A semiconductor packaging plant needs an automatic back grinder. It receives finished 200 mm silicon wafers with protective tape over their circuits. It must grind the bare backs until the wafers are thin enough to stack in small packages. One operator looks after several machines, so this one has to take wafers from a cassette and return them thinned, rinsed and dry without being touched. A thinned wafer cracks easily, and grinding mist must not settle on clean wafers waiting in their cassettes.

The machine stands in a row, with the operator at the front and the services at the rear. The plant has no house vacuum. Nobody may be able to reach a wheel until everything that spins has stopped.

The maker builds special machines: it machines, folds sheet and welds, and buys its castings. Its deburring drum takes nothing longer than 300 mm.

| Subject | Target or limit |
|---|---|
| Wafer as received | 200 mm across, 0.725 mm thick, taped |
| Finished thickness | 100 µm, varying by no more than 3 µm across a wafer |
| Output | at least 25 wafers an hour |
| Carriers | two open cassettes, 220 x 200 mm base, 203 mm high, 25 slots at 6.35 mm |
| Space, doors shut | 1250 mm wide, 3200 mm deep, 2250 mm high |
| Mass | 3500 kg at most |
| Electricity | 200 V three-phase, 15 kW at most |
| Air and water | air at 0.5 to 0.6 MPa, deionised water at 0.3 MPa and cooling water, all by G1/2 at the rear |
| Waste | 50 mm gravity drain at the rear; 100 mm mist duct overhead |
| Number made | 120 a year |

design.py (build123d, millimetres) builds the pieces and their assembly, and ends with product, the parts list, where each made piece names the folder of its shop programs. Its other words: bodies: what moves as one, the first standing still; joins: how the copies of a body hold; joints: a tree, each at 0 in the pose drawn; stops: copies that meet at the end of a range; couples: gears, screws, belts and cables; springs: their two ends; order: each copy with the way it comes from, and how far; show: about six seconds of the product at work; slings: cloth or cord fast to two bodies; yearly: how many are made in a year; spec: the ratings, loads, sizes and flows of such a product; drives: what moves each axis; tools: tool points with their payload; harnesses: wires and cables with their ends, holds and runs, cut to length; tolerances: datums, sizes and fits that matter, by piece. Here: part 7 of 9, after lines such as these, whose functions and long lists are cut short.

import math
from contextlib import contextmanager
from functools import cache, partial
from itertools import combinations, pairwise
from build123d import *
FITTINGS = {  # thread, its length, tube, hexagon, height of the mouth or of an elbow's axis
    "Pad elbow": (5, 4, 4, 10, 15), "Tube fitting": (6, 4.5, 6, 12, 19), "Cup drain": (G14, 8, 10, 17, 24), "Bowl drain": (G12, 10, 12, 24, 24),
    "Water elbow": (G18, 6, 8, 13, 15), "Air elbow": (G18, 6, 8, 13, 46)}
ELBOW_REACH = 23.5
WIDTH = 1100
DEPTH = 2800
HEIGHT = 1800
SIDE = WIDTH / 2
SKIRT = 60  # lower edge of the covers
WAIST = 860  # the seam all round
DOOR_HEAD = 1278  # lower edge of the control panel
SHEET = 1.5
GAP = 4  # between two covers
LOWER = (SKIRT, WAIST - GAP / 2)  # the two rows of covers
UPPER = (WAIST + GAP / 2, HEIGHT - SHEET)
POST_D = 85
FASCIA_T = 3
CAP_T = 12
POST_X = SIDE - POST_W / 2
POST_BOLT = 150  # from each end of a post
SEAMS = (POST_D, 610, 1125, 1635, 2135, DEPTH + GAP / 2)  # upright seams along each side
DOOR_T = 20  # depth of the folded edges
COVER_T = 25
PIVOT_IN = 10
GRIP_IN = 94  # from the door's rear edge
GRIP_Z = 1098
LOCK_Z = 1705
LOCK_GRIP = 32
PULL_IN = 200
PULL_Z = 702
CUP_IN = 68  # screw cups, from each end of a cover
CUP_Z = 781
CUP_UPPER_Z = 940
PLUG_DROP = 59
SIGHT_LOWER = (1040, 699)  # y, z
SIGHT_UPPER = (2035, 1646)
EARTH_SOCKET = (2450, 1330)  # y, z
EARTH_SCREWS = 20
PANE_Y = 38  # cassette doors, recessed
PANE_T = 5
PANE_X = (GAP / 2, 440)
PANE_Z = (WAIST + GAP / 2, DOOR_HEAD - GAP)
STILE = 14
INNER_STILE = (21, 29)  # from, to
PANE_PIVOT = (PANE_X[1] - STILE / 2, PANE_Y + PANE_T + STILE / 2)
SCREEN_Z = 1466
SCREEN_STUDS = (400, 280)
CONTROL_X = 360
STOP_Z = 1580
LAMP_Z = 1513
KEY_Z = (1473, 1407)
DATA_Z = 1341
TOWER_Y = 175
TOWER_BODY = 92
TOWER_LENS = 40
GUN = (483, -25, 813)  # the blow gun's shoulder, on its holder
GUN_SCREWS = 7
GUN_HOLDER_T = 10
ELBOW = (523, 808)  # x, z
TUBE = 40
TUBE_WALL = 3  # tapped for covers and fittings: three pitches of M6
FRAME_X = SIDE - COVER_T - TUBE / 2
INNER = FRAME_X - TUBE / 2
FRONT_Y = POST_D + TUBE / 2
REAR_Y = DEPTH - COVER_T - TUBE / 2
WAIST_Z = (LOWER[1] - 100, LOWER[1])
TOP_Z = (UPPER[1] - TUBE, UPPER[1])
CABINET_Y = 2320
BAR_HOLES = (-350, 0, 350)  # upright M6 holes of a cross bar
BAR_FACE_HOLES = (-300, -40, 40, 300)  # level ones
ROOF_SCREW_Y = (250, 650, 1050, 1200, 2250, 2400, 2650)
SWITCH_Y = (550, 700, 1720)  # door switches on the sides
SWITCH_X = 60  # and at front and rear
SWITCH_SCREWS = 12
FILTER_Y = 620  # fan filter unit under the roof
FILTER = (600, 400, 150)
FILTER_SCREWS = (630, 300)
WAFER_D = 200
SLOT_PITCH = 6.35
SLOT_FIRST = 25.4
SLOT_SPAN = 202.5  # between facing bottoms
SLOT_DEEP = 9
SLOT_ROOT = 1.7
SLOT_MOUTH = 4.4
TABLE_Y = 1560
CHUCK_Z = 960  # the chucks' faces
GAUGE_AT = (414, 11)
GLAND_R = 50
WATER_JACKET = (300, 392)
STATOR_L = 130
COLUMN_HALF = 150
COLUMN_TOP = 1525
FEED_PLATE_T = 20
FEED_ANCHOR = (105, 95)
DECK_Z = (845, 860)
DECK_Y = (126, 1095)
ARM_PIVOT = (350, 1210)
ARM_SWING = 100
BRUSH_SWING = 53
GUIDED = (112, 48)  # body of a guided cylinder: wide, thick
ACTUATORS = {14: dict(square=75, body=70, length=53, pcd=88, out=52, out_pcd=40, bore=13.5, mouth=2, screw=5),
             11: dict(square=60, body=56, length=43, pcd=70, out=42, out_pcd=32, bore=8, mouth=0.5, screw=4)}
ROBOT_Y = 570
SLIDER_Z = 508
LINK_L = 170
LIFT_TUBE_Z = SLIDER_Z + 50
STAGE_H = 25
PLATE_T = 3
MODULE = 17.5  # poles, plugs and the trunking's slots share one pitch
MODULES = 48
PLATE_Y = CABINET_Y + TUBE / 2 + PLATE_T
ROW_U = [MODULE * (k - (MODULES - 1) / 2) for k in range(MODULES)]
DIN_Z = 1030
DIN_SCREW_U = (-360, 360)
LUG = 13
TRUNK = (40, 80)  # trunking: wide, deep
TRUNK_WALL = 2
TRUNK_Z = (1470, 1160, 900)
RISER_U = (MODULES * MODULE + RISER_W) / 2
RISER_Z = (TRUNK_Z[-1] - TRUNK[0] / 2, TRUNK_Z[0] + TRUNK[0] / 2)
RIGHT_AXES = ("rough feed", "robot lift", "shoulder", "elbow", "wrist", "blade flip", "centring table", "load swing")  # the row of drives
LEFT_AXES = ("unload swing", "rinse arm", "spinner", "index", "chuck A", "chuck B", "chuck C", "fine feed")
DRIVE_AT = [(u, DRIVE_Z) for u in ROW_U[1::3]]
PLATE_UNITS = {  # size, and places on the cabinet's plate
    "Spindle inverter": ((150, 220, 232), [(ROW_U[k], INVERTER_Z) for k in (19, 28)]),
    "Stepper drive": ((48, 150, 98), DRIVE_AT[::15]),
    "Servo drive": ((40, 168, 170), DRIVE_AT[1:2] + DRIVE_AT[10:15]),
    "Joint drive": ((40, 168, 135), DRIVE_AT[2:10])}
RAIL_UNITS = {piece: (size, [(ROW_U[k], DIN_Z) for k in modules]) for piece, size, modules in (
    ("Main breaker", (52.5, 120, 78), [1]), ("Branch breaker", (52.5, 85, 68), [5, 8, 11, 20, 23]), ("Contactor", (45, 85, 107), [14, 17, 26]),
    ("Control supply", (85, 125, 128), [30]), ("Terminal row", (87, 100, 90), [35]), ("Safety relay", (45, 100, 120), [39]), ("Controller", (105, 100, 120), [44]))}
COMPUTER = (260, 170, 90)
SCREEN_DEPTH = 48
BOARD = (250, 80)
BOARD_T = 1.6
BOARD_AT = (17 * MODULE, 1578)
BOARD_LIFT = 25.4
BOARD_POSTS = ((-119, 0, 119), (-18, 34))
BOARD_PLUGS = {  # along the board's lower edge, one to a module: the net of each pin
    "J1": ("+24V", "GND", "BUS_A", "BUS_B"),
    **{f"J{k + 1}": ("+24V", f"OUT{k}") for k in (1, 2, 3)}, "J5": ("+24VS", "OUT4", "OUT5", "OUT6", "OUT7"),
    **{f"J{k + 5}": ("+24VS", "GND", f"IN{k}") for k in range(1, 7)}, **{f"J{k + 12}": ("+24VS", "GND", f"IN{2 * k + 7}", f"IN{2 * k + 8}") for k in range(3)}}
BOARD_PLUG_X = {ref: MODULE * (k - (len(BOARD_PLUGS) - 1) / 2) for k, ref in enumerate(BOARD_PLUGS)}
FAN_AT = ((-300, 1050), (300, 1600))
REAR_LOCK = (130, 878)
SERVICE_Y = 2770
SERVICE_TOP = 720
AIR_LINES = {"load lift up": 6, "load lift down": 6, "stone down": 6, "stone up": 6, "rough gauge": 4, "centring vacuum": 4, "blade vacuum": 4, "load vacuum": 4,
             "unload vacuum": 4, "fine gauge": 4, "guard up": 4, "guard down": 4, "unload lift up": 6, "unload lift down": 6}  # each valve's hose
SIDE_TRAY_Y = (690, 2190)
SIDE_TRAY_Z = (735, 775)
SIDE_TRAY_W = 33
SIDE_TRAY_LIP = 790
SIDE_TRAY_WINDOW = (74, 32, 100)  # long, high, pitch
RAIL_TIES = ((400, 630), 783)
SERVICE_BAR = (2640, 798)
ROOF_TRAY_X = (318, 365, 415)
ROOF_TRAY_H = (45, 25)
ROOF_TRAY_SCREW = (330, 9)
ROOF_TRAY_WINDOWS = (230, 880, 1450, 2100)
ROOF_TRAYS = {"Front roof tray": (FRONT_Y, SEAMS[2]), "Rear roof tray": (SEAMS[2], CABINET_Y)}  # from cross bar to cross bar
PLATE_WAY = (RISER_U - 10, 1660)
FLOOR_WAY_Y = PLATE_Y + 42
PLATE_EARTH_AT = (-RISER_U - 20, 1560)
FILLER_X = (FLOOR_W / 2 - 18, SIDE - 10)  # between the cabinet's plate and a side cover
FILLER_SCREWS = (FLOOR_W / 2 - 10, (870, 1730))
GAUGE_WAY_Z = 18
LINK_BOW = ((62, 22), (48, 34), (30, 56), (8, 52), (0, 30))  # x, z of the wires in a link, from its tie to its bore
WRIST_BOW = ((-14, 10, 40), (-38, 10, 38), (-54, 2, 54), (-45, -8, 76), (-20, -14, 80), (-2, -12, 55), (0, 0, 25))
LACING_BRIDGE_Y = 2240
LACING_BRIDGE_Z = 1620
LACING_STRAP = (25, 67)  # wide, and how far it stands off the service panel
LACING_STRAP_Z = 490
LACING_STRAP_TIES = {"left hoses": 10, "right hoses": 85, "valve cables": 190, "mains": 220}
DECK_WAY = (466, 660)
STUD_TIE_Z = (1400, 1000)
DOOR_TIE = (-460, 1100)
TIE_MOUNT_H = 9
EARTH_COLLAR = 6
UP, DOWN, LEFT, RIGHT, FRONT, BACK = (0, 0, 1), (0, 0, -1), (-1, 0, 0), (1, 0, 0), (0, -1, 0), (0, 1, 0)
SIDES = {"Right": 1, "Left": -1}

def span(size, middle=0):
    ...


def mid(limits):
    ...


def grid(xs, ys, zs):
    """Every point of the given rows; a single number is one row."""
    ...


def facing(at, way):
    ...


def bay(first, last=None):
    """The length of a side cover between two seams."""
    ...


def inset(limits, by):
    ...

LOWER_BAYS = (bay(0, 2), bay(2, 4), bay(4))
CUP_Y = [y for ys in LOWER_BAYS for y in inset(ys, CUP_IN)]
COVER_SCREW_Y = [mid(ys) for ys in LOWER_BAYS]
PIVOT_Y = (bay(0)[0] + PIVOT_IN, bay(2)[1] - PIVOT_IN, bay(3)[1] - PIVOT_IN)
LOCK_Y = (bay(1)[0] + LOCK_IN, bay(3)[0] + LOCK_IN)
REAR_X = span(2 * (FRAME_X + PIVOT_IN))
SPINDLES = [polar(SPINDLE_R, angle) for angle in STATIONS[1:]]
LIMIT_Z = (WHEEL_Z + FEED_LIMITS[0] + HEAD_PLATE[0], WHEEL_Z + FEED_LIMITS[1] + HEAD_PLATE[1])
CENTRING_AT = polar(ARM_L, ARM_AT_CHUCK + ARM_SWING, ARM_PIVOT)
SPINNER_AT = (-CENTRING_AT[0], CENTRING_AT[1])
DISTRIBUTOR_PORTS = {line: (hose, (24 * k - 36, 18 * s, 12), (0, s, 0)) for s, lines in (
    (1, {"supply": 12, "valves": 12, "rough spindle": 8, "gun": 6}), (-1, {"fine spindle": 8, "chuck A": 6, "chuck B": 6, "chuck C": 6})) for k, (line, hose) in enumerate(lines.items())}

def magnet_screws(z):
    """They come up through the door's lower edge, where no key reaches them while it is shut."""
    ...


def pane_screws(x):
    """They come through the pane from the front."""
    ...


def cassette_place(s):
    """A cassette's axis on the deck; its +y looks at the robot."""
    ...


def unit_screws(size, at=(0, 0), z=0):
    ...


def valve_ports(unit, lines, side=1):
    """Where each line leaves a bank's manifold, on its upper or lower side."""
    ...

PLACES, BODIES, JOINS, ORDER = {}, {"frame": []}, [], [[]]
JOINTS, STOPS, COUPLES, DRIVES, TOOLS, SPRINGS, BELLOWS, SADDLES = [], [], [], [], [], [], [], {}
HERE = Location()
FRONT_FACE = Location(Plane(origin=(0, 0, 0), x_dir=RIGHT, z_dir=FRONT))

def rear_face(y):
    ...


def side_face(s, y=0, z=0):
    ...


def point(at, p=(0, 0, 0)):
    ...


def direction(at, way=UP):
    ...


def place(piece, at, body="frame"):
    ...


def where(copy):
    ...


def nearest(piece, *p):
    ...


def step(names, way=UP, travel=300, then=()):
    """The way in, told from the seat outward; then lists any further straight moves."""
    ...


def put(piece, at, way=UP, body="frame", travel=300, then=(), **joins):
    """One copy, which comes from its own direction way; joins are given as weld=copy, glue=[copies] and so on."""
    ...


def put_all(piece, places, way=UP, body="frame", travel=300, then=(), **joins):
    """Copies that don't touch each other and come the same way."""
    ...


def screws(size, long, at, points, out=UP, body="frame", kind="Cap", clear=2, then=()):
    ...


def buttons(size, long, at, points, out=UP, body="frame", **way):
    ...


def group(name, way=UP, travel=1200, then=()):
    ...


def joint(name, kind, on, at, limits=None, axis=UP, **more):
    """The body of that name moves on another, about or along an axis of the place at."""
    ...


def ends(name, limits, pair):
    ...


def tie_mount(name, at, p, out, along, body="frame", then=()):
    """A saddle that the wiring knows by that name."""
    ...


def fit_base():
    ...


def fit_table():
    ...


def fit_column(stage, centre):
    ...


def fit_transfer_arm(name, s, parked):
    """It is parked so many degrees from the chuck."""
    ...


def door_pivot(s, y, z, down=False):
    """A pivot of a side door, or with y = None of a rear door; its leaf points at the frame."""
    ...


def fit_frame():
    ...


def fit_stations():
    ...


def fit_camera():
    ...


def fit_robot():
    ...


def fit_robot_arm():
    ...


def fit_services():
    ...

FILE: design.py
def fit_cabinet():
    for piece, bars in ROOF_TRAYS.items():
        put(piece, Pos(0, mid(bars), TOP_Z[0]), DOWN, travel=25, then=[(0, math.copysign(DEPTH, mid(bars) - SEAMS[2]), 0)])
    for bars in ROOF_TRAYS.values():
        buttons(6, 12, HERE, grid(ROOF_TRAY_SCREW[0], inset(bars, ROOF_TRAY_SCREW[1]), TOP_Z[0] - SHEET), DOWN)
    floor = put("Cabinet floor", Pos(Z=WAIST_Z[1]), travel=5, then=[(0, -55, 0), (WIDTH, 0, 0)])
    buttons(6, 12, HERE, grid(span(2 * FRAME_X), ROOF_SCREW_Y[-2:], WAIST_Z[1] + PLATE_T))
    put_all("Large grommet", [Pos(p) for p in grid(span(2 * RISER_U), FLOOR_WAY_Y, WAIST_Z[1] + PLATE_T)], travel=20, snap=floor)
    at = rear_face(PLATE_Y)
    back = put("Cabinet plate", at, BACK, travel=1100)
    screws(6, 12, at, grid(BAR_FACE_HOLES[::3], mid(TOP_Z), 0))
    screws(6, 12, at, grid(BAR_FACE_HOLES[::3], WAIST_Z[1] - TUBE / 2, 0), then=[(0, 0, -110)])
    put_all("Large grommet", [at * Pos(u, PLATE_WAY[1]) for u in span(2 * PLATE_WAY[0])], travel=20, snap=back)
    put("Earth bolt", at * Pos(*PLATE_EARTH_AT))
    for s in (1, -1):
        wing = Pos(Y=PLATE_Y - 1.5 * PLATE_T) * Rot(Z=90 - 90 * s)
        filler = put("Cabinet filler", wing, RIGHT, travel=120)
        buttons(4, 8, HERE, grid(s * FILLER_SCREWS[0], PLATE_Y - 2 * PLATE_T, FILLER_SCREWS[1]), FRONT)
        put("Cabinet seal", wing * Location(Plane((FILLER_X[1], 0, 0), UP, LEFT)), DOWN, travel=30, clamp=filler)
    rail = put("Din rail", at * Pos(0, DIN_Z), travel=500)
    buttons(4, 8, at, grid(DIN_SCREW_U, DIN_Z, 1))
    put_all("Trunking", [at * Pos(0, z) for z in TRUNK_Z], travel=500)
    put_all("Riser", [at * Pos(u) for u in span(2 * RISER_U)], travel=500)
    buttons(4, 8, at, grid(DIN_SCREW_U, TRUNK_Z, TRUNK_WALL) + grid(span(2 * RISER_U), TRUNK_Z[::2], TRUNK_WALL))
    for piece, (size, places) in PLATE_UNITS.items():
        put_all(piece, [at * Pos(*p) for p in places], travel=500)
        buttons(4, 8, at, [p for spot in places for p in unit_screws(size, spot, 4)])
    for piece, (_, places) in RAIL_UNITS.items():
        for p in places:
            put(piece, at * Pos(*p), travel=500, snap=rail)
    for u in span(2 * BOARD_AT[0]):
        board = at * Pos(u, BOARD_AT[1])
        put("IO board", board * Pos(Z=BOARD_LIFT), snap=put_all("Board post", [board * Pos(p) for p in grid(*BOARD_POSTS, 0)]))
    tie_mount("hinge", HERE, (INNER, REAR_Y, STUD_TIE_Z[0]), LEFT, UP)


def close_trunking():
    at = rear_face(PLATE_Y + TRUNK[1])
    for k, z in enumerate(TRUNK_Z, 1):
        put("Trunking lid", at * Pos(0, z), travel=100, snap=f"Trunking-{k}")
    for k, u in enumerate(span(2 * RISER_U), 1):
        put("Riser lid", at * Pos(u, mid(RISER_Z)) * Rot(Z=90), travel=100, snap=f"Riser-{k}")


def fit_work():
    for at, table, body in ((CENTRING_AT, "Centring table-1", "centring table"), (SPINNER_AT, "Porous pad-1", "spinner")):
        put("Wafer", Pos(*at, CHUCK_Z), body=body, travel=30, rests=table)
    seat = SLOT_ROOT / 2 + (SLOT_MOUTH - SLOT_ROOT) / 2 * (SLOT_SPAN - WAFER_D) / 2 / SLOT_DEEP
    for k, s in enumerate((1, -1), 1):
        at = Pos(Z=DECK_Z[1] + STAGE_H) * cassette_place(s)
        cassette = put("Cassette", at, travel=100, rests=f"Cassette stage-{k}")
        if s > 0:
            put_all("Wafer", [at * Pos(Z=SLOT_FIRST + n * SLOT_PITCH - seat) for n in range(16, 18)], BACK, travel=220, rests=cassette)


def fit_control_panel():
    at = FRONT_FACE
    with group("control panel", FRONT, 300):
        panel = put("Control panel", at)
        studs = [at * Pos(p) for p in grid(span(SCREEN_STUDS[0]), span(SCREEN_STUDS[1], SCREEN_Z), -SHEET)]
        put_all("Weld stud", [stud * Rot(X=180) for stud in studs], weld=panel)
        put("Touch screen", at * Pos(0, SCREEN_Z), DOWN)
        put_all("Screen nut", [stud * Pos(Z=-3) * Rot(X=180) for stud in studs])
        back = at * Pos(0, SCREEN_Z, -SCREEN_DEPTH) * Rot(Y=180)
        put("Computer", back)
        buttons(4, 8, back, unit_screws(COMPUTER, z=4))
        put("Stop disc", at * Pos(CONTROL_X, STOP_Z))
        put_all("Legend disc", [at * Pos(CONTROL_X, z) for z in (*KEY_Z, DATA_Z)])
        spot = at * Pos(CONTROL_X, STOP_Z, SHEET)
        pair = step([place("Stop button", spot, "emergency stop"), place("Stop switch", spot)], FRONT)
        joint("emergency stop", "slide", "frame", spot, (-5, 0), holds_by=pair)
        ends("emergency stop", (-5, 0), pair)
        for name, z in zip(("power key", "mode key"), KEY_Z):
            spot = at * Pos(CONTROL_X, z, SHEET)
            joint(name, "hinge", "frame", spot, (0, 90), holds_by=step([place("Key plug", spot, name), place("Key switch", spot)], FRONT))
        put("Data socket", at * Pos(CONTROL_X, DATA_Z, SHEET))
        put_all("Control nut", [at * Pos(CONTROL_X, z, -SHEET - 6) for z in (STOP_Z, *KEY_Z, DATA_Z)], DOWN)
        step([place(piece, at * Pos(CONTROL_X, LAMP_Z)) for piece in ("Power lamp", "Power lens")], FRONT)
        put("Lamp nut", at * Pos(CONTROL_X, LAMP_Z, -SHEET - 4), DOWN)
    buttons(6, 12, HERE, grid(BAR_HOLES[::2], FRONT_Y, HEIGHT))
    buttons(6, 12, HERE, grid(BAR_HOLES[::2], FRONT_Y, DOOR_HEAD), DOWN)


def fit_posts():
    for side, s in SIDES.items():
        at = Pos(s * POST_X)
        for row, zs in ((side + " lower", LOWER), ("Upper", (UPPER[0], HEIGHT - CAP_T))):
            bolts = inset(zs, POST_BOLT)
            with group(f"{side} post at {zs[0]:g}".lower(), FRONT, 200):
                shell = put(row + " post", at)
                put_all("Post boss", [facing(p, FRONT) for p in grid(s * FRAME_X, POST_D, bolts)], DOWN, weld=shell)  # stud welded
                put(row + " fascia", at, FRONT, glue=shell)
                if row == "Upper":
                    put("Post cap", at * Pos(Z=zs[1]), glue=shell)
                elif s > 0:
                    holder = put("Gun holder", Pos(GUN), FRONT)
                    screws(4, 12, HERE, grid(span(2 * GUN_SCREWS, GUN[0]), FASCIA_T + SHEET, GUN[2] - GUN_HOLDER_T / 2), BACK)
                    elbow = put("Hose elbow", FRONT_FACE * Pos(*ELBOW))
                    put("Elbow nut", FRONT_FACE * Pos(*ELBOW, -FASCIA_T - SHEET - 4), DOWN)
            screws(6, 16, HERE, grid(s * FRAME_X, POST_D + TUBE_WALL, bolts), BACK, clear=TUBE)
    gun, hose = put("Blow gun", Pos(GUN), FRONT, rests=holder), place("Coiled hose", HERE)
    ORDER[-1].append({"put": [hose], "in_place": "threaded"})
    JOINS.extend([fitting, hose, "clamp"] for fitting in (gun, elbow))  # push-in collets


def door_switch(at, piece="Door switch"):
    name = put(piece, at, travel=40)
    screws(4, 25, at, grid(0, span(2 * SWITCH_SCREWS), 20), clear=12)
    return name


def screwed_pivot(piece, at, reach):
    put(piece, at, DOWN, travel=30)
    buttons(5, 10, at, grid(span(TUBE / 2, reach), 0, -GAP), DOWN)


def fit_front():
    fit_control_panel()
    put("Front panel", FRONT_FACE)
    buttons(6, 12, HERE, [(0, FRONT_Y, LOWER[1])])
    buttons(6, 12, HERE, grid(BAR_HOLES[::2], FRONT_Y, SKIRT), DOWN)
    back, reach = PANE_Y + PANE_T, FRONT_Y - PANE_PIVOT[1]
    for side, s in SIDES.items():
        name, axis = side.lower() + " cassette door", Pos(s * PANE_PIVOT[0], PANE_PIVOT[1])
        sensor = Pos(s * SWITCH_X, FRONT_Y, DOOR_HEAD) * Rot(Z=-90) * Rot(X=180)
        switch = door_switch(sensor)
        pivots = [axis * Pos(Z=z) * Rot(Z=90) * Rot(X=flip) for z, flip in zip(PANE_Z, (0, 180))]
        with group(name, FRONT, 200):  # bonded with acrylic tape
            pane = put("Cassette pane", Pos(s * mid(PANE_X), PANE_Y + PANE_T * (s < 0)) * Rot(Z=90 - 90 * s), body=name)
            put("Hinge stile", axis, BACK, name, glue=pane)
            put("Pane rail", Pos(s * (mid(PANE_X) - STILE / 2), back, PANE_Z[0]), BACK, name, glue=pane)
            put("Inner stile", Pos(s * mid(INNER_STILE), back), BACK, name, glue=pane)
            magnet = put("Pane magnet", sensor, LEFT, name)
            buttons(4, 12, sensor, pane_screws(FRONT_Y - PANE_Y), RIGHT, name)  # their sockets are filled with resin
            for at in pivots:
                put("Pane pivot", at, DOWN, travel=30)
        for at in pivots:
            buttons(5, 10, at, grid(span(TUBE / 2, reach), 0, -SHEET), clear=10, then=[(0, 60, 0)])
        joint(name, "hinge", "frame", axis * Pos(Z=mid(PANE_Z)), (0, 95), (0, 0, s), holds_by=[magnet, switch])
    fit_posts()


def fit_roof():
    at = Pos(Z=HEIGHT)
    with group("front roof", travel=300):
        put("Front roof", at)
        put("Fan filter unit", at * Pos(0, FILTER_Y, -SHEET), DOWN)
        buttons(6, 12, at, grid(span(FILTER_SCREWS[0]), span(FILTER_SCREWS[1], FILTER_Y), 0))
    put("Middle roof", at)
    put("Rear roof", at)
    buttons(6, 12, at, grid(span(2 * FRAME_X), ROOF_SCREW_Y[:-3], 0))
    tower = at * Pos(-FRAME_X, TOWER_Y)
    step([place("Tower body", tower), *[place(piece, tower * Pos(Z=TOWER_BODY + k * TOWER_LENS)) for k, piece in enumerate(("Green lens", "Amber lens", "Red lens", "Tower cap"))]])
    put("Tower nut", tower * Pos(Z=-SHEET - TUBE - 6), DOWN, travel=30)


def screw_cups(places):
    put_all("Screw cup", places, travel=50)
    put_all("Cover screw", [at * Pos(Z=3 - COVER_T) for at in places], travel=50)


def fit_sight(s, spot, cover, body="frame"):
    put("Sight window", side_face(s, *spot), body=body, snap=cover)
    put("Hole plug", side_face(s, spot[0], spot[1] - PLUG_DROP), body=body, snap=cover)


def fit_covers(side, s):
    out = (s, 0, 0)
    for piece, ys in zip((side + " loader cover", "Base cover", "Pump cover"), LOWER_BAYS):
        cover = put(piece, side_face(s, 0 if ys is LOWER_BAYS[0] else mid(ys)))
        if ys is not LOWER_BAYS[2]:
            put_all("Cover pull", [side_face(s, y, PULL_Z) for y in inset(ys, PULL_IN)], snap=cover)
        if ys is LOWER_BAYS[0]:
            fit_sight(s, SIGHT_LOWER, cover)
    with group(side.lower() + " cabinet cover", out, 200):
        put(side + " cabinet cover", side_face(s))
        put("Earth socket", side_face(s, *EARTH_SOCKET), DOWN)
        buttons(4, 8, side_face(s, *EARTH_SOCKET), grid(0, span(2 * EARTH_SCREWS), 0))
    screw_cups([side_face(s, y, CUP_Z) for y in CUP_Y] + [side_face(s, CUP_Y[-1], CUP_UPPER_Z)])
    buttons(6, 12, HERE, grid(s * FRAME_X, COVER_SCREW_Y, SKIRT), DOWN)
    buttons(6, 12, HERE, grid(s * FRAME_X, ROOF_SCREW_Y[-3:], HEIGHT + SHEET))


def fit_lock(name, at, turn, body, away, out_of_slot=()):
    """A cam lock that opens by a quarter turn to the left (1) or right (-1); its inner parts come from away."""
    pair = step([place("Lock plug", at, name), place("Lock barrel", at * Rot(Z=45 * turn - 45), body)], direction(at), 60)
    put("Lock nut", at * Pos(Z=-SHEET - 3), DOWN, body, 90, [away])
    put("Lock cam", at, DOWN, name, 2.5, [*out_of_slot, away])
    buttons(4, 8, at, [(0, 0, -LOCK_GRIP - 2)], DOWN, name, clear=60, then=[away])
    joint(name, "hinge", body, at, (0, 90), (0, 0, turn), holds_by=pair)
    return {name: 90}


def side_lock(name, s, y, body):
    return fit_lock(name, side_face(s, y, LOCK_Z) * Rot(Z=90 + 90 * s), -s, body, (0, -300, 0), [(0, 35, 0), (-s * 60, 0, 0)])


def fit_door_switches(s):
    """For the robot door, table door, wheel door and cabinet door of one side."""
    sides = [Pos(s * FRAME_X, y, WAIST_Z[1]) * Rot(Z=90 - 90 * s) for y in SWITCH_Y]
    return [*(door_switch(at, "Guard lock") for at in sides), door_switch(Pos(s * SWITCH_X, REAR_Y, WAIST_Z[1]) * Rot(Z=90))]


def hang(name, s, y, way, opens, **more):
    """Puts the top pivot of a door that stands on its bottom one."""
    screwed_pivot("Top pivot", door_pivot(s, y, UPPER[1], True), SIDE - PIVOT_IN - FRAME_X)
    joint(name, "hinge", "frame", door_pivot(s, y, mid(UPPER)), (0, opens), (0, 0, way), **more)


def door_catch(piece, at, body):
    """A magnet or tongue, screwed to the lower edge of its door."""
    name = put(piece, at, LEFT, body)
    buttons(4, 8, at, magnet_screws(GAP), DOWN, body)
    return name


def fit_doors(side, s):
    face, word, aside = side_face(s), side.lower(), [(s * 300, 0, 0)]
    switches = DOOR_SWITCHES[side]
    sensors = [where(switch) for switch in switches]

    name = word + " wheel door"
    with group(name, travel=30, then=aside):
        leaf = put(side + " wheel door", face, body=name)
        magnet = door_catch("Guard tongue", sensors[2], name)
        fit_sight(s, SIGHT_UPPER, leaf, name)
    hang(name, s, PIVOT_Y[2], s, 112, after=side_lock(word + " wheel lock", s, LOCK_Y[1], name), holds_by=[magnet, switches[2]])

    name, fold = word + " table door", word + " folding leaf"
    knuckle = side_face(s, SEAMS[2], WAIST + 450) * Pos(Z=-DOOR_T - 2.5) * Rot(Z=90 - 90 * s)
    with group(name, travel=30, then=aside):  # the hinge is spot welded to both leaves
        inner = put("Table door", face if s > 0 else face * Pos(0, sum(UPPER)) * Rot(Z=180), body=name)
        pin, eye = step([place("Fold pin leaf", knuckle, name), place("Fold eye leaf", knuckle, fold)], FRONT)
        leaf = put(side + " folding leaf", face, (-s, 0, 0), fold, weld=eye)
        JOINS.append([pin, inner, "weld"])
        door_catch("Guard tongue", sensors[1], fold)
        put("Long pull", side_face(s, bay(1)[1] - GRIP_IN, GRIP_Z), body=fold, snap=leaf)
    unlocked = side_lock(word + " table lock", s, LOCK_Y[0], fold)
    hang(name, s, PIVOT_Y[1], s, 112, after=unlocked)
    joint(fold, "hinge", name, knuckle, (0, 165), FRONT, after={**unlocked, name: 90})

    name = word + " robot door"
    with group(name, travel=30, then=aside):
        leaf = put(side + " robot door", face, body=name)
        magnet = door_catch("Guard tongue", sensors[0], name)
        put("Long pull", side_face(s, bay(0)[1] - GRIP_IN, GRIP_Z), body=name, snap=leaf)
    hang(name, s, PIVOT_Y[0], -s, 100, holds_by=[magnet, switches[0]])

    name, rear = word + " cabinet door", rear_face(DEPTH)
    with group(name, travel=30, then=[(0, 300, 0)]):
        leaf = put("Fan door" if s > 0 else "Vent door", rear, body=name)
        magnet = door_catch("Door magnet", sensors[3], name)
        put("Long pull", rear * Pos(-s * GRIP_IN, mid(UPPER)), body=name, snap=leaf)
        if s > 0:
            SADDLES["fan"] = put("Tie base", rear * Location(Plane((*DOOR_TIE, -SHEET), BACK, DOWN)), body=name, travel=40, glue=leaf)
        unlocked = fit_lock(word + " cabinet lock", rear * Pos(-s * REAR_LOCK[0], REAR_LOCK[1]) * Rot(Z=-90), -s, name, (0, -100, 0))
    put("Cabinet fan" if s > 0 else "Cabinet vent", rear * Pos(*FAN_AT[s < 0]), body=name, snap=leaf)
    hang(name, s, None, -s, 126, after=unlocked, holds_by=[magnet, switches[3]])


fit_base()
fit_table()
for stage_name, spindle_at in zip(("rough", "fine"), SPINDLES):
    fit_column(stage_name, spindle_at)
fit_frame()
fit_robot()
fit_stations()
fit_work()
fit_robot_arm()
fit_transfer_arm("load", 1, ARM_SWING)
fit_transfer_arm("unload", -1, BRUSH_SWING)
fit_camera()
fit_services()
fit_cabinet()
DOOR_SWITCHES = {side: fit_door_switches(s) for side, s in SIDES.items()}
fit_front()
fit_roof()
close_trunking()
put("Rear cover", rear_face(DEPTH))
screw_cups([rear_face(DEPTH) * Pos(u, CUP_Z) for u in inset(REAR_X, CUP_IN)])
buttons(6, 12, HERE, grid(BAR_HOLES[::2], REAR_Y, SKIRT), DOWN)
for side_name, side_sign in SIDES.items():
    fit_covers(side_name, side_sign)
    fit_doors(side_name, side_sign)


# ---------------------------------------------------------------- Wiring and hoses
# A harness is drawn as its trunks and, from each end, the way to a trunk. Its breakouts, runs and cut lengths follow from these.
# The machine is wired in place: each line is pulled in by itself, and gets its plug or ferrules in the cabinet.

HARNESSES, HOLDS, PATHS = [], {}, []
PHASES = {"L1": "brown", "L2": "black", "L3": "grey"}
EARTH, MOTOR, DC = {"PE": "green-yellow"}, {"U": "brown", "V": "black", "W": "grey", "PE": "green-yellow"}, {"+24V": "brown", "GND": "blue"}
ENCODER, COLOURS = {"5V": "red", "0V": "blue", "D+": "white", "D-": "pink"}, ("brown", "blue", "black", "white", "grey")
CABLES = {  # as sold, diameter, the colour of each core, amps
    "spindle": ("4x6 screened robot cable", 13.9, MOTOR, 18),
    "index": ("4x0.75 screened cable", 6.9, MOTOR, 5),
    "motor": ("4x0.5 screened robot cable", 6.2, MOTOR, 2),
    "stepper": ("5x1 screened cable", 8.1, {"A+": "brown", "A-": "black", "B+": "grey", "B-": "blue", **EARTH}, 6),
    "joint": ("8x0.14 screened hybrid robot cable, with a twisted data pair in its own screen", 5.8, {**MOTOR, **ENCODER}, 0.5),
    "encoder": ("4x0.14 screened twisted-pair robot cable", 4.5, ENCODER, 0.1),
    "ring": ("8x0.14 double-screened robot cable", 6, {"5V": "red", "0V": "blue", "SIN+": "white", "SIN-": "brown", "COS+": "green", "COS-": "yellow", "REF": "grey", "PTC": "pink"}, 0.1),
    "gauge": ("6x0.14 screened cable", 5, {"EX+": "red", "EX-": "blue", "A+": "white", "A-": "brown", "B+": "green", "B-": "yellow"}, 0.02),
    "safety": ("4x0.14 cable", 3.9, {"+24V": "brown", "GND": "blue", "CH1": "black", "CH2": "white"}, 0.05),
    "lock": ("5x0.14 cable", 4.2, {"+24V": "brown", "GND": "blue", "CH1": "black", "CH2": "white", "UNLOCK": "grey"}, 0.2),
    "sensor": ("3x0.14 cable", 3.6, {**DC, "OUT": "black"}, 0.02),
    "node": ("4x0.5 screened twisted-pair cable", 6.2, {**DC, "BUS_A": "black", "BUS_B": "white"}, 2),
    "24 V": ("2x0.75 cable", 5.4, DC, 3),
    "pump": ("4x1.5 cable", 8, {**PHASES, **EARTH}, 3.6),
    "filter": ("3x1.5 cable", 7.3, {"L1": "brown", "L2": "black", **EARTH}, 0.3),
    "network": ("Cat6 screened", 5.5, {}, 0), "USB": ("USB cable", 4.5, {}, 1.5)}
PLUG_L = {"solder": 1, "spring": 2, "D-sub": 34, "Micro-Fit": 8, "M8": 30, "M12": 40, "M17": 52, "RJ45": 22, "USB-A": 24, "USB-C": 20, "pluggable": 10}
SLACK, TIED_SPAN, DRESSED_SPAN = 1.01, 150, 270  # cut length over the way; from what length a bundle is tied, or dressed in its duct
SIGNAL_LANE, POWER_LANE = 33, 60  # from the cabinet's plate
RISER_BEND = 45  # from the trunking into a riser
LANE_X, CABLE_Z, HOSE_Z, WINDOW_Z, OVER_LIP = INNER - SIDE_TRAY_W / 2, RAIL_TIES[1], SIDE_TRAY_Z[0] + 17, SIDE_TRAY_Z[0] + 24, SIDE_TRAY_LIP + 30
ROOF_LANE = (mid(ROOF_TRAY_X[1:]), TOP_Z[0] - 30)
DUCTS = {**{f"Trunking-{k}": (span(MODULES * MODULE), (PLATE_Y, PLATE_Y + TRUNK[1]), span(TRUNK[0], z)) for k, z in enumerate(TRUNK_Z, 1)},
         **{f"Riser-{k}": (span(TRUNK[0], s * RISER_U), (PLATE_Y, PLATE_Y + TRUNK[1]), RISER_Z) for k, s in enumerate((1, -1), 1)},
         **{f"Side tray-{k}": (span(SIDE_TRAY_W, s * LANE_X), SIDE_TRAY_Y, (SIDE_TRAY_Z[0], SIDE_TRAY_LIP + 14)) for k, s in enumerate((1, -1), 1)},
         **{piece + "-1": (ROOF_TRAY_X[1:], bars, (TOP_Z[0] - ROOF_TRAY_H[0], TOP_Z[0])) for piece, bars in ROOF_TRAYS.items()}}


def rounded(p):
    return tuple(round(v, 2) + 0 for v in p)


def on(copy, *p):
    """A point of a copy's own frame."""
    return rounded(point(where(copy), p))


def hold(p, along, **by):
    HOLDS[rounded(p)] = {**by, "at": rounded(p), "along": along}
    return rounded(p)


def saddle(name, bundle, **more):
    """A tie round a bundle of that diameter and a tie mount."""
    copy = SADDLES[name]
    return hold(on(copy, 0, 0, TIE_MOUNT_H + bundle / 2), direction(where(copy), RIGHT), tie=copy, **more)


def spaced(start, stop, **by):
    """Holds at even steps along a bar or a wall."""
    way, count = Vector(stop) - Vector(start), math.ceil(SLACK * math.dist(start, stop) / TIED_SPAN)
    return [hold(Vector(start) + way * k / count, rounded(way.normalized()), **by) for k in range(count + 1)]


def on_strap(name, bundle):
    return hold((LACING_STRAP_TIES[name], SERVICE_Y - PLATE_T - LACING_STRAP[1] - bundle / 2, LACING_STRAP_Z), UP, tie="Lacing strap-1")


def gripped(copy, z):
    return hold(on(copy, 0, 0, z), direction(where(copy)), by=copy)


def add_end(title, words, *path):
    known = HARNESSES[-1]["ends"]
    name = next((name for name, other in known.items() if other == words), f"{title} {len(known) + 1}".lower())
    known[name] = words
    PATHS.append((name, [rounded(p) for p in path]))
    return name


def end(copy, by, p, out, *way, clear=25, row=None, **more):
    """A plug, terminal, lead or hose socket in a copy's own frame. Its line runs straight for so long, and then along the way."""
    frame, start = where(copy), Vector(p) + Vector(out) * PLUG_L.get(by.split()[0], 0)
    words = {"on": copy, "by": by, "at": on(copy, *p), "out": direction(frame, out), **({"row": direction(frame, row)} if row else {}), **more}
    return add_end(copy, words, on(copy, *start), on(copy, *start + Vector(out) * clear), *way)


def lead(copy, p, out, *way, **more):
    return end(copy, "lead", p, out, *way, **more)


def soldered(copy, p, out, *way):
    """A winding or encoder head gets its cable on the bench, before its cover goes on."""
    return end(copy, "solder", p, out, *way, clear=0, row=RIGHT, after=copy)


def actuator_plug(copy, p, out, *way, **more):
    return end(copy, "Micro-Fit 2x4", p, out, *way, row=RIGHT if out[0] == 0 else BACK, fitted_in_place=True, after=copy, **more)


def sensor_plug(copy, pins, p, out, *way, clear=15, **more):
    return end(copy, f"M8 {pins}", p, out, *way, clear=clear, keyed="marker sleeve", **more)


def socket(copy, p, out, *way, deep=0, clear=25, **more):
    """A hose's end at the mouth of a socket, or so deep in it."""
    return end(copy, "fitting", tuple(Vector(p) - Vector(out) * deep), out, *way, clear=clear + deep, **more)


def fitting(copy, *way, **more):
    high = FITTINGS[copy.split("-")[0]][4]
    return socket(copy, *(((ELBOW_REACH, 0, high), RIGHT) if "elbow" in copy else ((0, 0, high), UP)), *way, **more)


def loose_end(by, p, along, *way, **more):
    """A tee in a hose, the end of a jacket, or where a cable leaves the machine."""
    return add_end(by, {"by": by, "at": rounded(p), "out" if by == "open" else "along": along, **more}, p, *way)


def ring(bolt, out, *way):
    p = on(bolt, 0, 0, EARTH_COLLAR)
    return add_end(bolt, {"on": bolt, "by": "ring M6", "at": p, "out": out, "row": direction(where(bolt))}, *(Vector(on(bolt, 0, 0, EARTH_COLLAR + 2)) + Vector(out) * v for v in (11, 45)), *way)


def cable(name, kind, a, b, nets=None):
    sold, d, cores, amps = CABLES[kind] if isinstance(kind, str) else kind
    nets = nets or [core if core in {**DC, **EARTH} else f"{name} {core}" for core in cores]
    pins = [[net, str(pin), str(pin), colour, 0 if core in EARTH else 0.1 if core in ENCODER else amps] for pin, (net, (core, colour)) in enumerate(zip(nets, cores.items()), 1)]
    HARNESSES[-1]["cables"].append({"kind": sold, "d": d, "from": a, "to": b, **({"cores": pins} if pins else {"amps": amps})})


def hose(d, colour, a, b):
    bore = {4: 2.5, 6: 4, 8: 5, 10: 6.5, 12: 8, 25: 19}[d]
    HARNESSES[-1]["cables"].append({"kind": f"PU hose {d}x{bore} {colour}", "d": d, "from": a, "to": b})


def wire(net, a, b, size, colour, amps, pins=(1, 1)):
    HARNESSES[-1]["wires"].append([net, f"{a}.{pins[0]}", f"{b}.{pins[1]}", f"{size} {colour}", 0 if net == "PE" else amps])


def duct_of(corners):
    """The trunking or tray that holds most of a run."""
    steps = [(math.dist(a, b) / 20, [p + (q - p) * (k + 0.5) / 20 for p, q in zip(a, b)]) for a, b in pairwise(corners) for k in range(20)]
    inside = {duct: sum(long for long, p in steps if all(low <= v <= high for v, (low, high) in zip(p, box))) for duct, box in DUCTS.items()}
    return next((duct for duct, long in inside.items() if long > 0.6 * sum(long for long, _ in steps)), None)


def tree_of(paths, tips):
    """Each corner with its neighbours. Paths join where a corner of one lies on another, and what leads to no end is cut off."""
    corners, tree = sorted({p for path in paths for p in path}), {}
    for a, b in (leg for path in paths for leg in pairwise(path)):
        between = [p for p in corners if math.dist(a, p) + math.dist(p, b) - math.dist(a, b) < 1e-6]
        for p, q in pairwise(sorted(between, key=partial(math.dist, a))):
            tree.setdefault(p, set()).add(q)
            tree.setdefault(q, set()).add(p)
    while spare := [p for p, others in tree.items() if len(others) < 2 and p not in tips]:
        for other in tree.pop(spare[0]):
            tree[other].remove(spare[0])
    return tree


def breakout(p, others):
    """It lies along the two runs that are most nearly in line, or along the trunking."""
    ways = [(Vector(q) - Vector(p)).normalized() for q in sorted(others)]
    come, go = min(combinations(ways, 2), key=lambda pair: pair[0].dot(pair[1]))
    return {"at": p, "along": RIGHT if p[2] in TRUNK_Z and abs(p[0]) < RISER_U else rounded((go - come).normalized())}


def in_line(a, b):
    """Whether the holds at the ends of a straight run point along it."""
    way, holds = (Vector(b) - Vector(a)).normalized(), [HOLDS[p] for p in (a, b) if p in HOLDS]
    return bool(holds) and all(abs(way.dot(Vector(held["along"]))) > 0.999 for held in holds)


@contextmanager
def harness(name, *trunks, after="Tower nut-1"):
    HARNESSES.append({"name": name, "after": after, "ends": {}, "holds": {}, "runs": [], "wires": [], "cables": []})
    PATHS.clear()
    yield
    names = {path[0]: title for title, path in PATHS}
    tree = tree_of([[rounded(p) for p in trunk] for trunk in trunks] + [path for _, path in PATHS], names)
    for k, p in enumerate([p for p, others in tree.items() if p not in names and (p in HOLDS or len(others) > 2)], 1):
        names[p] = f"{'hold' if p in HOLDS else 'breakout'} {k}"
        HARNESSES[-1]["holds"][names[p]] = HOLDS.get(p) or breakout(p, tree[p])
    for run in ([p, q] for p in names for q in sorted(tree[p])):
        while run[-1] not in names:
            run += tree[run[-1]] - {run[-2]}
        if run[0] < run[-1]:
            first, last, way = names[run[0]], names[run[-1]], sum(math.dist(*leg) for leg in pairwise(run))
            duct, trunk = duct_of(run), {first, last} <= set(HARNESSES[-1]["holds"])
            taut = len(run) == 2 and (duct or in_line(*run))
            long = round(way + 0.1 if taut else way * SLACK, 1)
            laid = {"in": duct} if duct and long > (TIED_SPAN if taut and "Side tray" not in duct else DRESSED_SPAN) else {"cover": "ties"} if trunk and long > TIED_SPAN else {}
            HARNESSES[-1]["runs"].append({"via": [first, 0 if "in" in laid else long, *run[1:-1], last], **laid})


def on_plate(u, z, deep):
    return (-u, PLATE_Y + deep, z)


def into_riser(s, lane, level):
    """The bend from a trunking into the riser of one side; the power wires are single and turn closer."""
    way, reach = -1 if level > TRUNK_Z[-1] else 1, RISER_BEND if lane == SIGNAL_LANE else RISER_BEND - MODULE
    return [(s * (RISER_U - reach * (1 - math.sin(turn))), PLATE_Y + lane, level + way * RISER_BEND * (1 - math.cos(turn))) for turn in map(math.radians, (0, 30, 60, 90))]


def cabinet_trunks(s, lane):
    """Along each trunking to the riser of one side."""
    levels = [[on_plate(s * RISER_U, z, lane), *into_riser(s, lane, z)] for z in TRUNK_Z]
    return [*levels, [on_plate(-s * RISER_U, z, lane) for z in RISER_Z]]


def into_trunking(lane, x, y, z):
    """From a terminal through the nearest slot. A signal cable leans toward the riser of its harness's side."""
    level = min(TRUNK_Z, key=lambda level: abs(level - z))
    if lane == POWER_LANE:
        return [(x, PLATE_Y + lane, level)]
    s, lean = SIDES[HARNESSES[-1]["name"].split()[0]], RISER_U - RISER_BEND - ROW_U[-2]
    slot = (x, mid((y, PLATE_Y + lane)), level + math.copysign(TRUNK[0] / 2, z - level))
    return [slot, (x + s * lean, PLATE_Y + lane, level) if s * x < RISER_U - RISER_BEND else into_riser(s, lane, level)[-1]]


def terminal(lane, copy, side, module, deep, by="ferrule", **more):
    """On the upper (1) or lower (-1) side of a unit in the cabinet."""
    piece = copy.split("-")[0]
    p = (module * MODULE, side * (PLATE_UNITS[piece][0][1] / 2 - LUG if piece in PLATE_UNITS else RAIL_UNITS[piece][0][1] / 2), deep)
    return end(copy, by, p, (0, side, 0), *into_trunking(lane, *on(copy, *p)), clear=20, row=UP, keyed="marker sleeve", fitted_in_place=True, **more)


signal, power = partial(terminal, SIGNAL_LANE), partial(terminal, POWER_LANE)


def drive_of(axis):
    at = DRIVE_AT[(RIGHT_AXES + LEFT_AXES).index(axis)]
    return next(f"{piece}-{places.index(at) + 1}" for piece, (_, places) in PLATE_UNITS.items() if at in places)


def servo(axis, motor, encoder, kind="motor", feedback="encoder"):
    cable(axis, kind, signal(drive_of(axis), -1, 0, 36, "pluggable 5.08 4"), motor)
    cable(axis, feedback, signal(drive_of(axis), -1, 0, 64, "D-sub 9"), encoder)


def joint_servo(axis, far):
    cable(axis, "joint", signal(drive_of(axis), -1, 0, 35, "pluggable 3.81 8"), far)


def board_plug(s, ref):
    board = nearest("IO board", s * SIDE, PLATE_Y, BOARD_AT[1])
    x, y, z = on(board, BOARD_PLUG_X[ref], -BOARD[1] / 2 - 3, BOARD_T + 3)
    return add_end(ref, {"board": board, "ref": ref, "keyed": "marker sleeve", "fitted_in_place": True}, (x, y, z), (x, y, z - 20), *into_trunking(SIGNAL_LANE, x, y, z))


def from_board(s, ref, far, amps=0.05):
    nets = BOARD_PLUGS[ref]
    kind = (f"{len(nets)}x0.25 robot cable", 3.2 + 0.4 * len(nets), dict(zip(nets, COLOURS)), amps)
    cable(ref, kind, board_plug(s, ref), far, nets)


def guard(s, name, place_on_relay, far, kind="safety"):
    module, row = divmod(place_on_relay, 3)
    cable(name, kind, signal("Safety relay-1", -s, module, 30 + 22 * row, f"pluggable 3.81 {len(CABLES[kind][2])}", after="Safety relay-1"), far)


def scrubber_motor(s, name, far, amps):
    """The board switches it through a contact of the safety relay, which can cut its power."""
    inlet, outlet = (signal("Safety relay-1", -s, -1, deep, "pluggable 3.81 2") for deep in (30, 52))
    from_board(s, "J3", inlet, amps)
    cable(name, ("2x0.25 robot cable", 4, {"+": "brown", "-": "blue"}, amps), outlet, far)


def switch_plug(copy, *way, pins=4):
    return sensor_plug(copy, pins, (-12, 11, 12), LEFT, *way, after=copy)


def in_tray(s, y, z=CABLE_Z):
    return (s * LANE_X, y, z)


def over_lip(s, y):
    return (s * LANE_X, y, OVER_LIP), in_tray(s, y + 40)


def on_lip(s, y, bundle, lane, **more):
    """A line that moves is tied along the edge of a side tray before it drops in."""
    edge = (s * (INNER - SIDE_TRAY_W + SHEET / 2), y, SIDE_TRAY_LIP + bundle / 2)
    return hold(edge, BACK, tie=f"Side tray-{(3 - s) // 2}", **more), in_tray(s, y + 45, SIDE_TRAY_LIP + 3), in_tray(s, y + 110, lane)


def by_window(s, y, z=HOSE_Z):
    """Into a side tray by the window nearest to y."""
    y = mid(SIDE_TRAY_Y) + SIDE_TRAY_WINDOW[2] * round((y - mid(SIDE_TRAY_Y)) / SIDE_TRAY_WINDOW[2])
    return (s * (INNER - SIDE_TRAY_W - 14), y - 22, WINDOW_Z), (s * (LANE_X - 6), y + 15, WINDOW_Z), in_tray(s, y + 65, z)


def behind_plate(s):
    """From the cabinet through the plate's grommet to where the lines part, over the lacing bridge."""
    return grid(s * PLATE_WAY[0], (PLATE_Y + SIGNAL_LANE + 30, PLATE_Y - 30, LACING_BRIDGE_Y), PLATE_WAY[1])


def signal_trunks(s):
    x, y = s * RISER_U, PLATE_Y + SIGNAL_LANE
    return [*cabinet_trunks(s, SIGNAL_LANE), [(x, y, RISER_Z[1]), *behind_plate(s)],
            [(x, y, RISER_Z[0]), (x, y, CABLE_Z), in_tray(s, CABINET_Y - 40), in_tray(s, SIDE_TRAY_Y[0])]]


def wire_column(stage, s):
    k, (x, y) = (3 - s) // 2, (s * SPINDLES[0][0], TABLE_Y + SPINDLES[0][1])
    (inside, grommet, behind), top, inverter = behind_plate(s), COLUMN_TOP + FEED_PLATE_T, f"Spindle inverter-{k}"
    bridge = (*spaced(*grid((x - 40 * s, x + 90 * s), LACING_BRIDGE_Y, LACING_BRIDGE_Z + 6), tie="Lacing bridge-1"), (x + 165 * s, LACING_BRIDGE_Y + 12, LACING_BRIDGE_Z + 20), grommet)
    anchors = {}
    for side, t in SIDES.items():
        p = saddle(f"{stage} {side}", 18 if t == s else 7)
        anchors[t] = (p, *([(p[0], p[1] + 60, p[2]), behind] if t == s else [(p[0], p[1] + 35, p[2]), (p[0] + 10 * s, LACING_BRIDGE_Y - 35, LACING_BRIDGE_Z + 5), *bridge]))
    outer, apart = x + s * FEED_ANCHOR[0], TRUNK[1] + 50  # the spindle's cable keeps out of the trunking
    output = end(inverter, "ferrule", (-2 * s * MODULE, LUG - PLATE_UNITS["Spindle inverter"][0][1] / 2, apart), FRONT, (s * 300, PLATE_Y + apart + 20, TRUNK_Z[0] - 10),
                 (inside[0], PLATE_Y + apart + 20, inside[2]), inside, clear=90, row=UP, pitch=9)
    cable(stage + " spindle", "spindle", output,
          soldered(f"Spindle stator-{k}", (0, GLAND_R, mid(WATER_JACKET) + STATOR_L / 2), UP, gripped(f"Gland M20-{k}", 14), (x, y + GLAND_R, top + 60), (x + 50 * s, y + 150, top + 110),
               (outer, y + 280, top + 20), *anchors[s]))
    cable(stage + " spindle", "ring", signal(inverter, -1, -s, 35, "D-sub 9"),
          soldered(f"Encoder head-{3 + k}", (0, -GLAND_R, -10), UP, gripped(f"Gland M12-{6 + k}", 10), (x, y - GLAND_R, top + 20), (x + 80 * s, y + 70, top + 90),
               (outer, y + 290, top + 20), *anchors[s]))
    cable(stage + " scale", "encoder", signal("Controller-1", -s, -2, 68, "pluggable 3.81 4"),
          sensor_plug(f"Scale reader-{k}", 4, (10, -23, 28), UP, (x + 180, y + 240, top - 130), (x + 185, y + 210, top + 10), (x + FEED_ANCHOR[0], y + 300, top + 25), *anchors[1], clear=25))
    taped = spaced(*grid(x - COLUMN_HALF - 2.3, y + 292, inset(LIMIT_Z, 60)), by="tape", on=f"Column-{k}", after=f"Limit sensor-{2 * k}")
    for n, (ref, way) in enumerate((("J6", [*taped, (x - 180, y + 295, LIMIT_Z[1])]), ("J7", []))):
        from_board(s, ref, lead(f"Limit sensor-{2 * k - 1 + n}", (0, 0, 40), UP, (x - 200, y + 265, LIMIT_Z[n] + 15), *way, (x - 165, y + 285, top + 15), (x - FEED_ANCHOR[0], y + 320, top + 18), *anchors[-1]))
    motor, meet = f"Feed motor case-{k}", ((x + 5 * s, y + 450, top + 135), (x + 30 * s, LACING_BRIDGE_Y - 15, LACING_BRIDGE_Z + 15), *bridge[1:])
    cable(stage + " feed", "stepper", signal(drive_of(stage + " feed"), -1, 0, 35, "pluggable 5.08 5"), lead(motor, (0, 43, -60), BACK, *meet, clear=50))
    from_board(s, "J2", lead(motor, (0, 39, -95), BACK, *meet, clear=40), 0.5)
    from_board(s, "J8", lead(nearest("Flow meter", s * INNER, *SIGHT_UPPER), (0, 35, 20), BACK, (s * (INNER - 30), SIGHT_UPPER[0] + 50, SIGHT_UPPER[1] + 70), behind))

def wire_side(side, s, arm, stage):
    """What both sides of the machine have."""
    k = (3 - s) // 2
    wire_column(stage, s)
    cable("", "node", signal("Controller-1", -s, -1, 35, "pluggable 5.08 4"), board_plug(s, "J1"), BOARD_PLUGS["J1"])
    cable(stage + " gauge", "gauge", signal("Controller-1", -s, -2, 44, "pluggable 3.81 6"),
          end(f"Gauge head-{k}", "spring", (15, 0, GAUGE_WAY_Z + 4), RIGHT, *over_lip(s, TABLE_Y + GAUGE_AT[1] + 15), clear=45, row=BACK, after=f"Gauge head-{k}"))
    case, under = f"Servo 14 case-{k + 3}", -ACTUATORS[14]["length"] - 3.5
    joint_servo(arm + " swing", actuator_plug(case, (3, -15, under), FRONT, on(case, 3 * s, -85, under), (s * LANE_X, DECK_Y[1] + 20, WAIST + 40),
                                     (s * LANE_X, DECK_Y[1] + 45, OVER_LIP - 10), *on_lip(s, ARM_PIVOT[1] + 10, 5.8, CABLE_Z)))
    from_board(s, "J12", lead(f"Arm cylinder-{k}", (s * GUIDED[0] / 2, 0, 60), (s, 0, 0), *over_lip(s, ARM_PIVOT[1] + 110)))
    from_board(s, "J9", lead(nearest("Flow meter", s * INNER, *SIGHT_LOWER), (-15 * s, 0, 15), (-s, 0, 0), (s * (INNER - 60), SIGHT_LOWER[0] - 60, SIGHT_LOWER[1] + 25),
                             *by_window(s, SIGHT_LOWER[0], CABLE_Z)))
    ties = saddle(side + " cassette rail", 5), saddle(side + " robot rail", 15 if s > 0 else 5)
    sensor = f"Cassette sensor-{k}"
    from_board(s, "J10", lead(sensor, (0, 0, 40), UP, (ties[0][0], on(sensor, 0, 0, 0)[1] + 90, CABLE_Z), *ties, in_tray(s, SIDE_TRAY_Y[0]), clear=45))
    hole = (s * DECK_WAY[0], DECK_WAY[1])
    for n, switch in enumerate(DOOR_SWITCHES[side][:2]):
        guard(s, switch, n, switch_plug(switch, (hole[0] - 30 * s, hole[1] + 80 * n - 60, DECK_Z[1] + 40), (hole[0] - 4 * s, hole[1], DECK_Z[1] + 30), (*hole, DECK_Z[1]), (*hole, OVER_LIP - 15), in_tray(s, SIDE_TRAY_Y[0] + 20), pins=5), "lock")
    guard(s, DOOR_SWITCHES[side][2], 2, sensor_plug(DOOR_SWITCHES[side][2], 5, (0, 20 * s, 12), (0, s, 0), (s * (LANE_X + 6), SWITCH_Y[2] + 100, OVER_LIP + 48), *over_lip(s, SWITCH_Y[2] + 120)), "lock")


def service_branch(s, bundle):
    """From the front of the bar over the valves up into the cabinet."""
    y, z = SERVICE_BAR[0] - (TUBE + bundle) / 2, SERVICE_BAR[1] - TUBE / 2
    return hold((s * 340, y, z), RIGHT, tie=nearest("Cross bar", 0, *SERVICE_BAR)), (s * 400, y - 10, z), (s * (RISER_U - 10), y - 70, z), (s * RISER_U, PLATE_Y + SIGNAL_LANE + 35, z + 10), (s * RISER_U, PLATE_Y + SIGNAL_LANE, WAIST_Z[1] - 20)


def valve(unit, lines, line, *way, side=1, **more):
    return socket(unit + "-1", valve_ports(unit, lines, side)[line], (0, side, 0), *way, **more)


def wire_robot(branch):
    """The cables hang in a loop to the lift. Fine wires, a screened twisted pair for each encoder and the vacuum hose go on through the bores of the three joints, with a free bow over each to share its twist."""
    lift = saddle("robot lift", 15)
    loop = (lift, (0, ROBOT_Y + 20, SLIDER_Z - 200), (200, ROBOT_Y - 30, SLIDER_Z - 260), (LANE_X - 40, ROBOT_Y - 60, SLIDER_Z), (LANE_X, ROBOT_Y - 30, CABLE_Z), saddle("Right robot rail", 15))
    jacket, tail = (0, lift[1], lift[2] + 35), -ACTUATORS[11]["length"]
    strip = loose_end("strip", jacket, UP, *loop, body="robot lift")
    joint_servo("shoulder", lead("Servo 14 case-1", (0, 20, -ACTUATORS[14]["length"]), DOWN, (-10, ROBOT_Y + 15, LIFT_TUBE_Z), lift, clear=80))
    way, ends_at = ((0, ROBOT_Y + 5, LIFT_TUBE_Z), jacket), {}
    for link, body, axis, case, bundle in (("Upper arm-1", "shoulder", "elbow", "Servo 14 case-2", 7.5), ("Forearm-1", "elbow", "wrist", "Servo 14 case-3", 7)):
        way = (saddle(body, bundle, after=SADDLES[body]), *[on(link, x, 0, z) for x, z in LINK_BOW], *way)
        ends_at[axis] = actuator_plug(case, (-ACTUATORS[14]["body"] / 2, 0, -38), LEFT, *way, clear=7)
        way = (on(link, LINK_L, 0, 10), on(link, LINK_L - 40, 0, 11), *way)
    bow = [on("Wrist block-1", *p) for p in WRIST_BOW]
    ends_at["blade flip"] = actuator_plug("Ported servo case-3", (0, 20, tail), DOWN, *bow, *way, clear=15)
    for n, (axis, far) in enumerate(ends_at.items()):
        joint_servo(axis, strip)
        for core in HARNESSES[-1]["cables"][-1]["cores"]:
            core[2] = str(8 * n + int(core[1]))
        onward = [[net, last, first, *rest] for net, first, last, *rest in HARNESSES[-1]["cables"][-1]["cores"]]
        for net, *pins, colour, amps in onward[:-2]:
            wire(net, strip, far, "AWG28 PTFE flex", colour, amps, pins)
        HARNESSES[-1]["cables"].append({"kind": "2x0.05 screened twisted-pair PTFE robot cable", "d": 1.8, "from": strip, "to": far, "cores": onward[-2:]})
    hose(4, "clear", valve("Air valves", AIR_LINES, "blade vacuum", (120, SERVICE_BAR[0] - 40, SERVICE_TOP - 15), *branch), socket("Ported servo case-3", (0, 0, tail - 14), DOWN, bow[0], clear=12))


def computer_port(by, u, *way):
    return end("Computer-1", by, (u, COMPUTER[1] / 2 - LUG, 45), BACK, *way, clear=40, row=RIGHT)


def wire_computer():
    for name, by, u, over, between, far in (("Data lead", "USB-A", -100, [(220, 140, SCREEN_Z + 130)], (290, 130, DATA_Z + 60), ("Data socket-1", (0, 0, -30))),
                                           ("Screen lead", "USB-C", -40, [], (120, 90, SCREEN_Z + 170), ("Touch screen-1", (170, 120, -SCREEN_DEPTH)))):
        with harness(name):
            cable(name, "USB", computer_port(by, u, *over, between), end(far[0], by, far[1], DOWN, between, clear=35))


def wire_panel():
    """By the roof tray to the camera, filter unit, lamp tower, computer and controls."""
    x, z = ROOF_LANE
    front, middle, _, _ = ROOF_TRAY_WINDOWS
    up_front, up_middle = (((x, y - 60, z - 55), (x, y + 5, z - 5), (x, y + 55, z)) for y in (front, middle))
    cable("filter", "filter", signal("Terminal row-1", -1, -2, 24, pitch=5), lead("Fan filter unit-1", (FILTER[0] / 2, 100, -120), RIGHT, *up_middle, clear=70))
    across = (saddle("computer", 13), (x - 80, FRONT_Y, TOP_Z[0] - 60), *up_front)
    from_board(1, "J5", end("Tower body-1", "spring", (0, 0, -50), DOWN, saddle("tower", 5.5), *across, clear=35, row=BACK), 0.15)
    rising = ((-70, FRONT_Y, TOP_Z[0] - 70), (-60, FRONT_Y, TOP_Z[0] - 16), across[0])
    cable("computer", "24 V", signal("Terminal row-1", -1, 1, 24, pitch=5), computer_port("pluggable 5.08 2", 100, *rising))
    cable("network", "network", signal("Controller-1", -1, 2, 35, "RJ45"), computer_port("RJ45", 70, rising[0]))
    cable("camera", "USB", computer_port("USB-A", 40, rising[0]), end("Camera-1", "USB-C", (0, 16, -25), BACK, (x - 40, middle - 150, z - 200), *up_middle, clear=35))

    def riser(level):
        return (x + 25, FRONT_Y + 10, level + 40)

    down = (saddle("panel", 7), (x + 25, FRONT_Y, DATA_Z), riser(DATA_Z), riser(STOP_Z + 10), *up_front)
    taped = spaced(*grid(span(2 * SWITCH_X, 90), FRONT_Y + TUBE / 2 + 3, DOOR_HEAD + TUBE / 2), by="tape", on=nearest("Door bar", 0, FRONT_Y, DOOR_HEAD))
    for n, s in enumerate((1, -1)):
        switch = nearest("Door switch", s * SWITCH_X, FRONT_Y, DOOR_HEAD)
        guard(1, switch, 3 + n, switch_plug(switch, (s * SWITCH_X + 25, FRONT_Y + 60, DOOR_HEAD + 10), *taped[1 - n:], (290, FRONT_Y + 20, DATA_Z - 10), *down))
    guard(1, "stop", 5, end("Stop switch-1", "ferrule", (0, 0, -47), DOWN, riser(STOP_Z), clear=45, row=RIGHT, pitch=6))
    from_board(1, "J4", lead("Power lamp-1", (0, 0, -30), DOWN, riser(LAMP_Z), clear=60))
    power_key, mode_key = (lead(f"Key switch-{n}", (0, 0, -45), DOWN, riser(z), clear=45) for n, z in enumerate(KEY_Z, 1))
    from_board(1, "J11", power_key)
    cable("mode", "sensor", signal("Controller-1", -1, 1, 68, "pluggable 3.81 3"), mode_key)
